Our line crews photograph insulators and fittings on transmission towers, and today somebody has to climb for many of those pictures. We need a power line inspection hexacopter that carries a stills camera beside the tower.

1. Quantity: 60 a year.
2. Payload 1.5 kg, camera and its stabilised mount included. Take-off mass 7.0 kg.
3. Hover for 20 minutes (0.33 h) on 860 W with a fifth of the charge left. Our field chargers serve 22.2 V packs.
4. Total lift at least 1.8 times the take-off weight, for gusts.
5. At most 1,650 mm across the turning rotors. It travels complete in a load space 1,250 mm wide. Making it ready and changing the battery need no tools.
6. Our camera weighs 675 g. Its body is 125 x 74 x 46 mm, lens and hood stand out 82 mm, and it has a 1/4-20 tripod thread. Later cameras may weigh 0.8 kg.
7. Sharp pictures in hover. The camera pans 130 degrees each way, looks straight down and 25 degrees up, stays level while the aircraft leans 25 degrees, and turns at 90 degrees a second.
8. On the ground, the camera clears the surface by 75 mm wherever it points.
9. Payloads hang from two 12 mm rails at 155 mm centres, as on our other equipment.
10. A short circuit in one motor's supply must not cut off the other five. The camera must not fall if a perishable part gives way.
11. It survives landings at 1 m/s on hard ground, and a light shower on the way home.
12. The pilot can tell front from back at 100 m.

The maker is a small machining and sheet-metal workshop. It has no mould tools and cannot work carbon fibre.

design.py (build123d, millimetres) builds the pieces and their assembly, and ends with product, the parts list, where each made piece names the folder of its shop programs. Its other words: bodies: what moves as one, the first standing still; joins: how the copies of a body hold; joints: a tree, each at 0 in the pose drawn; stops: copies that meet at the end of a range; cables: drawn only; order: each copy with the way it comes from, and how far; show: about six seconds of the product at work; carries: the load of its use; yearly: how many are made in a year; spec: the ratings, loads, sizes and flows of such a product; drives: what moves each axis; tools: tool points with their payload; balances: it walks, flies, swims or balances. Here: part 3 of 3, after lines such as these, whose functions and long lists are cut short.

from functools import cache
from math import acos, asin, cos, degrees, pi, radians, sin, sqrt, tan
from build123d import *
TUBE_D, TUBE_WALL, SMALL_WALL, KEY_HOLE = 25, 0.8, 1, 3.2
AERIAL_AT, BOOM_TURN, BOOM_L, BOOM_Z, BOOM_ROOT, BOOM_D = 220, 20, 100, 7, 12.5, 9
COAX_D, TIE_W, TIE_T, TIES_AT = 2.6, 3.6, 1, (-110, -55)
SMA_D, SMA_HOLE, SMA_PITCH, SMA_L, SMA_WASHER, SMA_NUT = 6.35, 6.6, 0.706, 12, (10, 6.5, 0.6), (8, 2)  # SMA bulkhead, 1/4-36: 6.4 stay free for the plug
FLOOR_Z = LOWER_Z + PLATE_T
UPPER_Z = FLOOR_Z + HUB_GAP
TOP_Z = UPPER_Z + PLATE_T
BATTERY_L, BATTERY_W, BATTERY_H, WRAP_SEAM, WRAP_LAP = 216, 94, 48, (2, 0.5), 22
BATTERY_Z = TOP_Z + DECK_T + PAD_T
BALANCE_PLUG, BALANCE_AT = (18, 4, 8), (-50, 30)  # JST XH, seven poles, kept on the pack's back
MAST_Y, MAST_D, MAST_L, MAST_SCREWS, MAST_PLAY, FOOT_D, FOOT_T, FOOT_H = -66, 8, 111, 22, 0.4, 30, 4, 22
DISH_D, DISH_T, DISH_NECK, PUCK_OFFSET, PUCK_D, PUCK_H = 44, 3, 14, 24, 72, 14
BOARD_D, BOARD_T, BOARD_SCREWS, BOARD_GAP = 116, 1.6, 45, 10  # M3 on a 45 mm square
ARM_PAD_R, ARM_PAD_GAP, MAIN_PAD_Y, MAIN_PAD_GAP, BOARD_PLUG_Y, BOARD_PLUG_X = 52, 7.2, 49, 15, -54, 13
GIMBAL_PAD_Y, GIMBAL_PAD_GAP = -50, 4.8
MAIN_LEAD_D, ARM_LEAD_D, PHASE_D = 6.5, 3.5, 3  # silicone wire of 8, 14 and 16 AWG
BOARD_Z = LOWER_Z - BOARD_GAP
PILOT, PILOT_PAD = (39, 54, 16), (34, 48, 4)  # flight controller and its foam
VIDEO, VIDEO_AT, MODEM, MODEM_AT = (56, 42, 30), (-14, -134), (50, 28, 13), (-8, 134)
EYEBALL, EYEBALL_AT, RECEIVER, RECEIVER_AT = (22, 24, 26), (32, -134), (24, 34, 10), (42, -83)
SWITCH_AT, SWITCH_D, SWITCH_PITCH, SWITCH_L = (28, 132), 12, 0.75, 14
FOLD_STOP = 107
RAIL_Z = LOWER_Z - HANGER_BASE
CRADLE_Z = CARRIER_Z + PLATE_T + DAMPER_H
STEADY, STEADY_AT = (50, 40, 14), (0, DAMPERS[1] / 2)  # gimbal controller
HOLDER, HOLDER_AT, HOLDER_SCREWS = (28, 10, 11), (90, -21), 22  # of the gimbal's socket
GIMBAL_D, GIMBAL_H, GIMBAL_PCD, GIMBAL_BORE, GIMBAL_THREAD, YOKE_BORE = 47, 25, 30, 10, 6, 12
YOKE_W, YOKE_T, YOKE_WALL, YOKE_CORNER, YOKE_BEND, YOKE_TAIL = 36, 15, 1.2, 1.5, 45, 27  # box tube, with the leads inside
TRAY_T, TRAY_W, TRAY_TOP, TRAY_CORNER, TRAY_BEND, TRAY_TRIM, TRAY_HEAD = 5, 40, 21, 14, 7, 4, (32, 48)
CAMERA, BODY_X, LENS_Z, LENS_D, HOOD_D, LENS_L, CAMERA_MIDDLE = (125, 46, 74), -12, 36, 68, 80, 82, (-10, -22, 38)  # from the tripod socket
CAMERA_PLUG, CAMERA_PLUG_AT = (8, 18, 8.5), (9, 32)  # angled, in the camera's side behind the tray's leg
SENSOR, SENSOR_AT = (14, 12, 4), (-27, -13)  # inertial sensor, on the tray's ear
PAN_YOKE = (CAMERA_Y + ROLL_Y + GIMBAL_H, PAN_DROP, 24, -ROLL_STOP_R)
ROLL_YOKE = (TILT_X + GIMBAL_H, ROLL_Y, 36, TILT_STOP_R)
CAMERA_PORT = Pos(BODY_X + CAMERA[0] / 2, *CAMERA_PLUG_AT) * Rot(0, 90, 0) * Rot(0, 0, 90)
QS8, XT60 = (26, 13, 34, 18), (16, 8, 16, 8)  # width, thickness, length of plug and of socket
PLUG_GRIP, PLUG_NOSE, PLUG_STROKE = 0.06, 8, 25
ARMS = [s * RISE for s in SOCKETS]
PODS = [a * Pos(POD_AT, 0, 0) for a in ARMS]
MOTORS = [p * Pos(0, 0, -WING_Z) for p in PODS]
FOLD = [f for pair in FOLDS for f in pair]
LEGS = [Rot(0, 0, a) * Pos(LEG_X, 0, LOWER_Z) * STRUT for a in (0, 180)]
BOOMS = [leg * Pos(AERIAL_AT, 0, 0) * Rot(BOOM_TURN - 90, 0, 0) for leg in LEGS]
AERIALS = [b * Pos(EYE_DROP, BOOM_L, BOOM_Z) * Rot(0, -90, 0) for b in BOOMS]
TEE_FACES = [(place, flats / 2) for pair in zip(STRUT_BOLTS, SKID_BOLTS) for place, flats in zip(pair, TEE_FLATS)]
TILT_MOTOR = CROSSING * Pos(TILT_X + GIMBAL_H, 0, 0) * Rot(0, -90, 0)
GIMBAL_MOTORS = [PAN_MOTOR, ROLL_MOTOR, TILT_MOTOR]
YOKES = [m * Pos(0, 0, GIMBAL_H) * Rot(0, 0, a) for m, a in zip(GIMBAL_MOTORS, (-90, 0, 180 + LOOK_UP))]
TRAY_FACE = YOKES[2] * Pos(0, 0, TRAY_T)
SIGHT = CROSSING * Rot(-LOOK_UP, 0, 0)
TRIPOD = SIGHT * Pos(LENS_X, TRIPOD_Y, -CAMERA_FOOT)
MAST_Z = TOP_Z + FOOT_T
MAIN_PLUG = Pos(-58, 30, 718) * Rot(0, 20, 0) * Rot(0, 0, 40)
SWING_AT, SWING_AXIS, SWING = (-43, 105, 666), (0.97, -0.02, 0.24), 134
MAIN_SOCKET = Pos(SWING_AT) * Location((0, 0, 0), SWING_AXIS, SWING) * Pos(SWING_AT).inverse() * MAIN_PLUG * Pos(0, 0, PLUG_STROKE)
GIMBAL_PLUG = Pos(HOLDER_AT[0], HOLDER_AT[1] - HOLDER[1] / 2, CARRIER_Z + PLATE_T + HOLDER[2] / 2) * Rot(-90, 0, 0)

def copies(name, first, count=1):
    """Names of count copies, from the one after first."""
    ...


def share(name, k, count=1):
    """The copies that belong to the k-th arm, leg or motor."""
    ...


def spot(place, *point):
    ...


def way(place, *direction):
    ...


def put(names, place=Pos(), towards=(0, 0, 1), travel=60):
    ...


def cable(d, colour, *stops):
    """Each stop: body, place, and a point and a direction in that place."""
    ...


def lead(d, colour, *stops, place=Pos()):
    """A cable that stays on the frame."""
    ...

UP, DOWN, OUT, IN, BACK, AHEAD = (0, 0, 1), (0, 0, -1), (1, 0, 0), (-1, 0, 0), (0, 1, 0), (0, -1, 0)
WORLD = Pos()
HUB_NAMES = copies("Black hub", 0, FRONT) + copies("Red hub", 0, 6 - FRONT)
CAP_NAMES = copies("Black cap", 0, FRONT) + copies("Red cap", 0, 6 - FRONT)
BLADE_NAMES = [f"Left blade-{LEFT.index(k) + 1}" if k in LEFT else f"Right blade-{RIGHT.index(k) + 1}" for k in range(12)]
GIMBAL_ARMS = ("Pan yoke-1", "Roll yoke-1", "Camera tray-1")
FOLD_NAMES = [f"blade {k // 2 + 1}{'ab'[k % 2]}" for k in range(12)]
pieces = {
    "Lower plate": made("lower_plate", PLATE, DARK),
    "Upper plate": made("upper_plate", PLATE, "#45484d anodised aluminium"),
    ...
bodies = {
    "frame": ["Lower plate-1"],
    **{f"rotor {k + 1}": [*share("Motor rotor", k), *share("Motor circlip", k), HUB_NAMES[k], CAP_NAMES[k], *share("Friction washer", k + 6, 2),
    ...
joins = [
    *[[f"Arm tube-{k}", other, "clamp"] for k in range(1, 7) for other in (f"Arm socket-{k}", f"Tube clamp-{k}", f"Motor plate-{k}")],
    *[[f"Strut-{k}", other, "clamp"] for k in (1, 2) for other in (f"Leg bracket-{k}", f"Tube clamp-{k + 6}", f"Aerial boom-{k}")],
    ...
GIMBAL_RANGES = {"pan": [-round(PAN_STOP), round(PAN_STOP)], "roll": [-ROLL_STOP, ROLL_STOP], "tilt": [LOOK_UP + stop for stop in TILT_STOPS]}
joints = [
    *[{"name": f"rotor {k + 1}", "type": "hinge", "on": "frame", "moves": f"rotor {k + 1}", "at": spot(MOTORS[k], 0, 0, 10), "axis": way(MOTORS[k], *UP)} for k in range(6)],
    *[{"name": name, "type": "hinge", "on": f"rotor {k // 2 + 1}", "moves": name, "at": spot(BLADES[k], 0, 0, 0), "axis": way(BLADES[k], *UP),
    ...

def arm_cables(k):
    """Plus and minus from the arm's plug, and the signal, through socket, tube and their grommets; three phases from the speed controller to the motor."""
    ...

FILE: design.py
def gimbal_cable(k, count, *end):
    """The k-th of the four leads that go through the hollow shafts and inside the yokes: to the roll motor, the camera, the sensor and the tilt motor."""
    y, z = 2.1 * (k - 1.5), CRADLE_Z + 12
    run = [("frame", WORLD, (y, STEADY_AT[1] - STEADY[1] / 2, z), AHEAD), ("frame", WORLD, (y, 9, z), AHEAD), ("frame", WORLD, (y, 0, z - 9), DOWN)]
    for body, place, (reach, rise, *_) in zip(("pan", "roll"), YOKES, (PAN_YOKE, ROLL_YOKE)):
        middle = YOKE_T / 2
        run += [(body, place, point, heading) for point, heading in (((0, y, -1), UP), ((middle, y, middle), OUT), ((reach + middle - YOKE_BEND, y, middle), OUT), ((reach + middle, y, middle + YOKE_BEND), UP),
                                                                     ((reach + middle, y, rise - 18), UP), ((reach + middle, y, rise - middle), UP), ((reach - 1, y, rise), IN))]
    return cable(2, "black", *[*run, ("tilt", YOKES[2], (0, -y, TRAY_T), UP)][:count], *end)


def aerial_cable(k, size, at):
    """From a radio's inner face down through the lower plate, along the strut and the boom; drawn for the right leg."""
    turn, boom = Rot(0, 0, 180 * k), BOOMS[k]
    x, y = at[0] * (1 - 2 * k) + 14, abs(at[1]) - size[1] / 2
    beside = (TUBE_D + COAX_D) / 2 + 0.2
    return cable(COAX_D, "grey", ("frame", turn, (x, y, FLOOR_Z + 8), AHEAD), ("frame", turn, (x, y - 20, FLOOR_Z - 6), DOWN), ("frame", turn, (x + 18, y - 18, RAIL_Z - 8), OUT),
                 ("frame", turn, (105, 86, RAIL_Z - 16), (1, -0.3, -0.3)), ("frame", boom, (-120, beside, 0), OUT), ("frame", boom, (-48, beside, 0), OUT), ("frame", boom, (-24, 40, BOOM_Z), BACK),
                 ("frame", boom, (-26, BOOM_L - 14, BOOM_Z), BACK), ("frame", AERIALS[k], (0, 0, SMA_L), DOWN))


PACK_TOP, PILOT_Z, PLUG_Z = BATTERY_Z + BATTERY_H, FLOOR_Z + PILOT_PAD[2] + 9, BOARD_Z - BOARD_T - 2.5
POLES = (("red", 1), ("black", -1))
# Supply rails
#   22.2 V, 39 A in hover, 114 A at the motors' rating, 154 A for seconds at their peak: battery, 8 AWG leads, QS8 pair (the hard disconnect), shunt on the power board;
#     then for each arm a 30 A fuse, an XT60 pair and 14 AWG leads to its speed controller, which limits the current to 25 A, and 16 AWG phases. A short in one arm opens its fuse alone
#   12 V, 5 A, converter U2 behind a 5 A fuse: gimbal controller by soldered 18 AWG leads and an XT60 pair, 4.2 A (three motors at their 1.2 A peak together; encoders, camera, inertial sensor)
#   12 V, 1 A, converter U4 behind a 1 A fuse: video transmitter, which feeds the pilot camera, 0.5 A
#   5 V, 1.5 A, converter U1 behind a 1 A fuse, with a diode and a capacitor that bridge 10 ms: flight controller, whose lead also carries the current and voltage readings; it feeds puck, receiver and modem
# Each speed controller takes its signal from the flight controller; the safety switch there stops all six. There are no brakes or fans.
cables = [
    *[c for k in range(6) for c in arm_cables(k)],
    *[cable(MAIN_LEAD_D, colour, ("frame", WORLD, (-92 + 5 * side, 30 + 4 * side, PACK_TOP), UP), ("plug", MAIN_PLUG, (5.5 * side, 0, -QS8[2]), UP)) for colour, side in POLES],
    lead(4, "white", ((-BATTERY_L / 2 + 10, BATTERY_W / 2, BATTERY_Z + BALANCE_AT[1]), (1, 0.5, 0)), ((BALANCE_AT[0] - BALANCE_PLUG[0] / 2, (BATTERY_W + BALANCE_PLUG[1]) / 2 + 0.5, BATTERY_Z + BALANCE_AT[1]), OUT)),
    *[cable(MAIN_LEAD_D, "black", ("socket", MAIN_SOCKET, (5.5 * side, 0, QS8[3]), UP), ("frame", WORLD, (18 + 5 * side, 80 + 3 * side, 526), (-0.1, -0.2, -1)),
            ("frame", WORLD, (side * MAIN_PAD_GAP / 2 + 2, MAIN_PAD_Y + 11, TOP_Z), (-0.15, -0.45, -1)), ("frame", WORLD, (side * MAIN_PAD_GAP / 2, MAIN_PAD_Y, FLOOR_Z + 3), DOWN),
            ("frame", WORLD, (side * MAIN_PAD_GAP / 2, MAIN_PAD_Y, BOARD_Z), DOWN)) for _, side in POLES],
    lead(3, "black", ((0, BOARD_PLUG_Y, PLUG_Z), AHEAD), ((0, -76, PLUG_Z + 15), UP), ((0, -55, PILOT_Z), BACK), ((0, -PILOT[1] / 2, PILOT_Z), BACK)),
    lead(2.6, "red", ((-BOARD_PLUG_X, BOARD_PLUG_Y, PLUG_Z), AHEAD), ((-BOARD_PLUG_X, -82, FLOOR_Z), (0, -0.6, 1)), ((-BOARD_PLUG_X, VIDEO_AT[1] + VIDEO[1] / 2, FLOOR_Z + 14), AHEAD)),
    cable(4, "red", ("frame", WORLD, (BOARD_PLUG_X, GIMBAL_PAD_Y, PLUG_Z), AHEAD), ("frame", WORLD, (30, -86, PLUG_Z - 10), (1, -0.3, -0.6)), ("frame", WORLD, (84, -84, 366), (0.5, 0.3, -0.8)),
          ("frame", GIMBAL_PLUG, (0, 0, -XT60[2]), UP)),
    cable(4, "red", ("frame", GIMBAL_PLUG, (0, 0, HOLDER[1]), UP), ("frame", WORLD, (76, 18, CRADLE_Z + 8), (-1, 0.6, 0.3)), ("frame", WORLD, (STEADY[0] / 2, STEADY_AT[1] - 12, CRADLE_Z + 11), IN)),
    lead(3, "black", ((18, MAST_Y + 4, MAST_Z + MAST_L + DISH_T + 1), DOWN), ((6, MAST_Y + 2, MAST_Z + 70), DOWN), ((22, MAST_Y + 6, TOP_Z + 4), DOWN),
         ((22, MAST_Y + 6, UPPER_Z - 2), DOWN), ((8, -PILOT[1] / 2, PILOT_Z + 3), BACK)),
    lead(1.6, "black", ((RECEIVER_AT[0] - 8, RECEIVER_AT[1] + RECEIVER[1] / 2, TOP_Z + 6), BACK), ((30, MAST_Y + 9, UPPER_Z), DOWN), ((15, -PILOT[1] / 2, PILOT_Z + 3), BACK)),
    lead(2, "black", ((MODEM_AT[0] - 12, MODEM_AT[1] - MODEM[1] / 2, FLOOR_Z + 8), AHEAD), ((-16, 60, PILOT_Z + 3), AHEAD), ((-13, PILOT[1] / 2, PILOT_Z + 3), AHEAD)),
    *[lead(1.2, colour, ((SWITCH_AT[0] + 2 * side, SWITCH_AT[1], TOP_Z - 19), DOWN), ((SWITCH_AT[0] + 2 * side, SWITCH_AT[1] - 14, FLOOR_Z + 8), AHEAD), ((17 + side, 60, PILOT_Z + 3), AHEAD),
           ((13 + side, PILOT[1] / 2, PILOT_Z + 3), AHEAD)) for colour, side in POLES],
    lead(2, "black", ((EYEBALL_AT[0], EYEBALL_AT[1] + EYEBALL[1] / 2, FLOOR_Z + 14), BACK), ((18, -100, FLOOR_Z + 14), IN), ((4, VIDEO_AT[1] + VIDEO[1] / 2, FLOOR_Z + 14), AHEAD)),
    lead(2, "yellow", ((-12, STEADY_AT[1] - STEADY[1] / 2, CRADLE_Z + 11), AHEAD), ((-6, -84, CRADLE_Z + 40), (0, -0.3, 1)), ((-6, -90, FLOOR_Z + 6), UP), ((-6, VIDEO_AT[1] + VIDEO[1] / 2, FLOOR_Z + 21), AHEAD)),
    lead(2, "white", ((12, STEADY_AT[1] - STEADY[1] / 2, CRADLE_Z + 11), AHEAD), ((6, -84, CRADLE_Z + 40), (0, -0.3, 1)), ((6, -88, RAIL_Z), UP), ((5, -60, PILOT_Z + 4), BACK), ((4, -PILOT[1] / 2, PILOT_Z + 4), BACK)),
    aerial_cable(0, MODEM, MODEM_AT), aerial_cable(1, VIDEO, VIDEO_AT),
    lead(2, "black", ((-STEADY[0] / 2, STEADY_AT[1] - 12, CRADLE_Z + 10), IN), ((-44, 16, CRADLE_Z + 10), AHEAD), ((-42, 0, CRADLE_Z + 3), (0, -0.3, -1)), ((-GIMBAL_D / 2, 0, CRADLE_Z - 4), OUT)),
    gimbal_cable(0, 8, ("pan", YOKES[0], (PAN_YOKE[0], -3, PAN_YOKE[1] - 9.3), IN)),
    gimbal_cable(3, 15, ("roll", YOKES[1], (ROLL_YOKE[0], 3, ROLL_YOKE[1] - 9.3), IN)),
    gimbal_cable(1, 18, ("tilt", TRAY_FACE, (2, -9, 7.5), AHEAD), ("tilt", TRIPOD * CAMERA_PORT, (-CAMERA_PLUG[0] / 2, 0, CAMERA_PLUG[2] / 2), OUT)),
    gimbal_cable(2, 18, ("tilt", TRAY_FACE, (-8, -3, 6.5), (-1, -0.5, 0)), ("tilt", TRAY_FACE, (SENSOR_AT[0] + SENSOR[0] / 2, SENSOR_AT[1] + 3, 2.5), (-1, -0.3, -0.3))),
]


def arm_steps(k):
    arm, pod = ARMS[k], PODS[k]
    motor = [*share("Motor stator", k), *share("Motor winding", k), *share("Motor bearing", k, 2), *share("Motor rotor", k), *share("Motor circlip", k)]
    drive = [{"put": share("Motor plate", k)}, put(motor, pod), put(share("Motor screw", k, 4), pod, DOWN), put(share("Speed controller", k), pod, DOWN), put(share("Controller screw", k, 2), pod, DOWN)]
    return [put(share("Arm tube", k), arm, OUT), put(share("Tube grommet", k), arm, OUT), put(share("Key screw", k), arm), put(share("Pinch screw", k), arm), put(share("Tube clamp", k), pod), put(share("Mount key screw", k), pod),
            {"group": f"drive {k + 1}", "steps": drive}, put([f"@drive {k + 1}"], pod, DOWN), put(share("Clamp screw", k, 4), pod),
            put(share("Pod top", k), pod), put(share("Pod bottom", k), pod, DOWN), put(share("Pod screw", k, 3), pod, DOWN)]


def bolt_steps(name, k, n):
    """The n-th of the tees' four bolts, with its spacer, washers and nut."""
    place = TEE_FACES[n][0]
    return [put(share(f"{name} spacer", k), place), put(share("Tee washer", 2 * n), place), put(share(f"{name} bolt", k), place),
            put(share("Tee washer", 2 * n + 1), place, DOWN), put(share("Tee nut", n), place, DOWN)]


def leg_steps(k):
    leg, boom = LEGS[k], BOOMS[k]
    return [put(share("Strut", k), leg, OUT), put(share("Key screw", k + 6), leg), put(share("Pinch screw", k + 6), leg), put(share("Tee", k), leg, OUT), *bolt_steps("Strut", k, 2 * k),
            put(share("Skid", k), leg, UP, 240), *bolt_steps("Skid", k, 2 * k + 1), put(share("Skid end", 2 * k), leg, DOWN), put(share("Skid end", 2 * k + 1), leg),
            put(share("Tube clamp", k + 6), boom, DOWN), put(share("Aerial boom", k), boom), put(share("Boom bolt", k, 4), boom), put(share("Boom nut", k, 4), boom, DOWN),
            put(share("Aerial", k), boom, OUT), put(share("Aerial washer", k), boom, IN), put(share("Aerial nut", k), boom, IN), {"put": share("Cable tie", k, 2), "in_place": "tied"}]


def propeller_steps(k):
    """The propeller is built and balanced on the bench, and goes onto the motor as one."""
    pod = PODS[k]
    stack = [share("Pivot bush", k, 2), share("Friction washer", k, 2), BLADE_NAMES[2 * k:2 * k + 2], share("Friction washer", k + 6, 2), share("Wave washer", k, 2), [CAP_NAMES[k]]]
    bench = [{"put": [HUB_NAMES[k]]}, *[put(names, pod) for names in stack], put(share("Pivot screw", k, 2), pod, DOWN), put(share("Pivot nut", k, 2), pod)]
    return [{"group": f"propeller {k + 1}", "steps": bench}, put([f"@propeller {k + 1}"], pod), put(share("Hub screw", k, 2), pod)]


def above(name, count=1, first=0):
    return put(copies(name, first, count))


def below(name, count=1, first=0):
    return put(copies(name, first, count), towards=DOWN)


def gimbal_motor(k):
    return [f"Gimbal stator-{k + 1}", f"Gimbal rotor-{k + 1}"]


def gimbal_steps(k, yoke):
    """A motor and its stop post go onto what is there, and the next yoke onto that motor."""
    motor = GIMBAL_MOTORS[k]
    screws = share("Yoke screw", k, 4) if k < 2 else share("Tray screw", 0, 4)
    return [put(gimbal_motor(k), motor), put(share("Stop post", k), motor), put(share("Stator screw", k, 4) + share("Stop screw", k), motor, DOWN), put([yoke], motor), put(screws, motor)]


order = [
    {"put": ["Lower plate-1"]}, above("Arm socket", 6), below("Socket screw", 24), *[put(share("Grommet", k), ARMS[k], IN, 20) for k in range(6)],
    below("Leg bracket", 2), above("Bracket screw", 8), below("Rail clamp", 4), above("Hanger screw", 4), above("Deck standoff", 4), below("Deck screw", 4),
    # The board is wired and tested on the bench; its battery socket goes up through the plate's window
    below("Board standoff", 4), above("Standoff screw", 4), {"group": "board", "steps": [{"put": ["Power board-1"]}, above("Board socket", 6)]},
    put(["@board"], towards=DOWN), below("Board cover"), below("Board screw", 4), above("Lead grommet", 2), above("Arm plug", 6), above("Controller pad"), above("Flight controller"),
    put(["Video transmitter-1", "Telemetry modem-1", "Pilot camera-1"]), below("Radio screw", 6),
    below("Rail clamp", 4, 4), put(copies("Rail", 0, 2), towards=AHEAD, travel=260), above("Rail screw", 4), below("Rail screw", 4, 4), below("Gimbal post", 4),
    {"group": "top", "steps": [{"put": ["Upper plate-1"]}, above("Safety switch"), below("Switch nut"), above("Receiver"), below("Receiver screw", 2), above("Mast foot"), above("Mast bolt", 4), below("Mast nut", 4)]},
    put(["@top"]), above("Socket screw", 24, 24),
    *[step for k in range(6) for step in arm_steps(k)],
    *[{"put": copies(tape, 0, 4), "in_place": "wound"} for tape in ("White tape", "Red tape")],
    *[step for k in range(2) for step in leg_steps(k)],
    {"group": "gimbal", "steps": [
        {"put": ["Carrier plate-1"]}, above("Gimbal socket"), below("Holder screw", 2), above("Damper", 4), below("Damper screw", 4, 4), above("Cradle plate"), above("Damper screw", 4),
        above("Gimbal controller"), below("Gimbal controller screw", 2), above("Plate bush"),
        *[step for k, yoke in enumerate(GIMBAL_ARMS) for step in gimbal_steps(k, yoke)],
        put(["Tray bush-1", "Inertial sensor-1"], TILT_MOTOR, travel=20)]},
    put(["@gimbal"], towards=DOWN, travel=440), below("Post screw", 4), put(["Gimbal plug-1"], towards=AHEAD),
    {"group": "camera", "steps": [{"put": ["Camera-1"]}, put(["Camera plug-1"], SIGHT, OUT)]}, put(["@camera"], SIGHT, AHEAD, 150), put(["Camera screw-1"], SIGHT, DOWN),
    *[step for k in range(6) for step in propeller_steps(k)],
    {"group": "pack", "steps": [{"put": ["Deck-1"]}, above("Battery tape"), above("Battery"), {"put": ["Battery strap-1"], "in_place": "tied"}]}, put(["@pack"]), above("Deck nut", 4),
    above("Mast"), above("Puck dish"), above("Navigation puck"), above("Battery socket"), above("Battery plug"),
]


def flying(turns, **gimbal):
    return {**{f"rotor {k + 1}": 360 * turns * (-1) ** k for k in range(6)}, **gimbal}

product = {
    "name": "Power line inspection hexacopter",
    "yearly": 60,
    "pieces": pieces,
    "bodies": bodies,
    "joins": joins,
    "joints": joints,
    "stops": [*[{"joint": name, "at": side * FOLD_STOP - FOLD[k], "between": [BLADE_NAMES[k], HUB_NAMES[k // 2]]} for k, name in enumerate(FOLD_NAMES) for side in (-1, 1)],
              *[{"joint": name, "at": end, "between": [arm, f"Stop post-{k + 1}"]} for k, (name, arm) in enumerate(zip(GIMBAL_RANGES, GIMBAL_ARMS)) for end in GIMBAL_RANGES[name]]],
    "drives": [  # all direct. Rotors: 0.03 N m an ampere at 19 and 25 A; 13 N for 0.31 N m in hover at 3400 rpm, 27 N for 0.65 N m at 4900. Gimbal: 0.35 N m an ampere at 0.6 and 1.2 A
        *[{"joint": f"rotor {k}", "by": [f"Motor stator-{k}", f"Motor rotor-{k}"], "rated": 0.56, "peak": 0.75, "speed": 29400} for k in range(1, 7)],
        *[{"joint": name, "by": gimbal_motor(k), "rated": 0.2, "peak": 0.4, "speed": 90} for k, name in enumerate(("pan", "roll", "tilt"))]],
    "tools": [{"on": "Camera tray-1", "at": spot(TRIPOD, *CAMERA_MIDDLE), "payload_kg": 0.8}],  # the heaviest camera, in place of the one that is fitted
    "balances": True,  # it flies; at rest it stands level on its skids
    "carries": [{"on": ["Rail-1", "Rail-2"], "newtons": 15}],
    "cables": cables,
    "order": order,
    "show": [{"move": {"plug.turn": SWING}, "seconds": 0.6}, {"move": {"plug.slide": PLUG_STROKE}, "seconds": 0.2},
             {"move": flying(2), "seconds": 1, "steady": True},
             {"move": flying(6, pan=80, tilt=35), "seconds": 1.4, "steady": True},
             {"move": flying(11, pan=-80, roll=18, tilt=95), "seconds": 1.8, "steady": True},
             {"move": flying(14, pan=-20, roll=-18, tilt=-15), "seconds": 1, "steady": True},
             {"move": flying(16, pan=0, roll=0, tilt=0), "seconds": 0.7, "steady": True}],
    "spec": {"grams": 7000, "volts": 22.2, "watts": 860, "run_hours": 0.33,
             "loads": [{"on": f"Motor plate-{k + 1}", "newtons": 27, "way": way(PODS[k], *UP), "at": spot(MOTORS[k], 0, 0, 0)} for k in (0, 1)]},
}
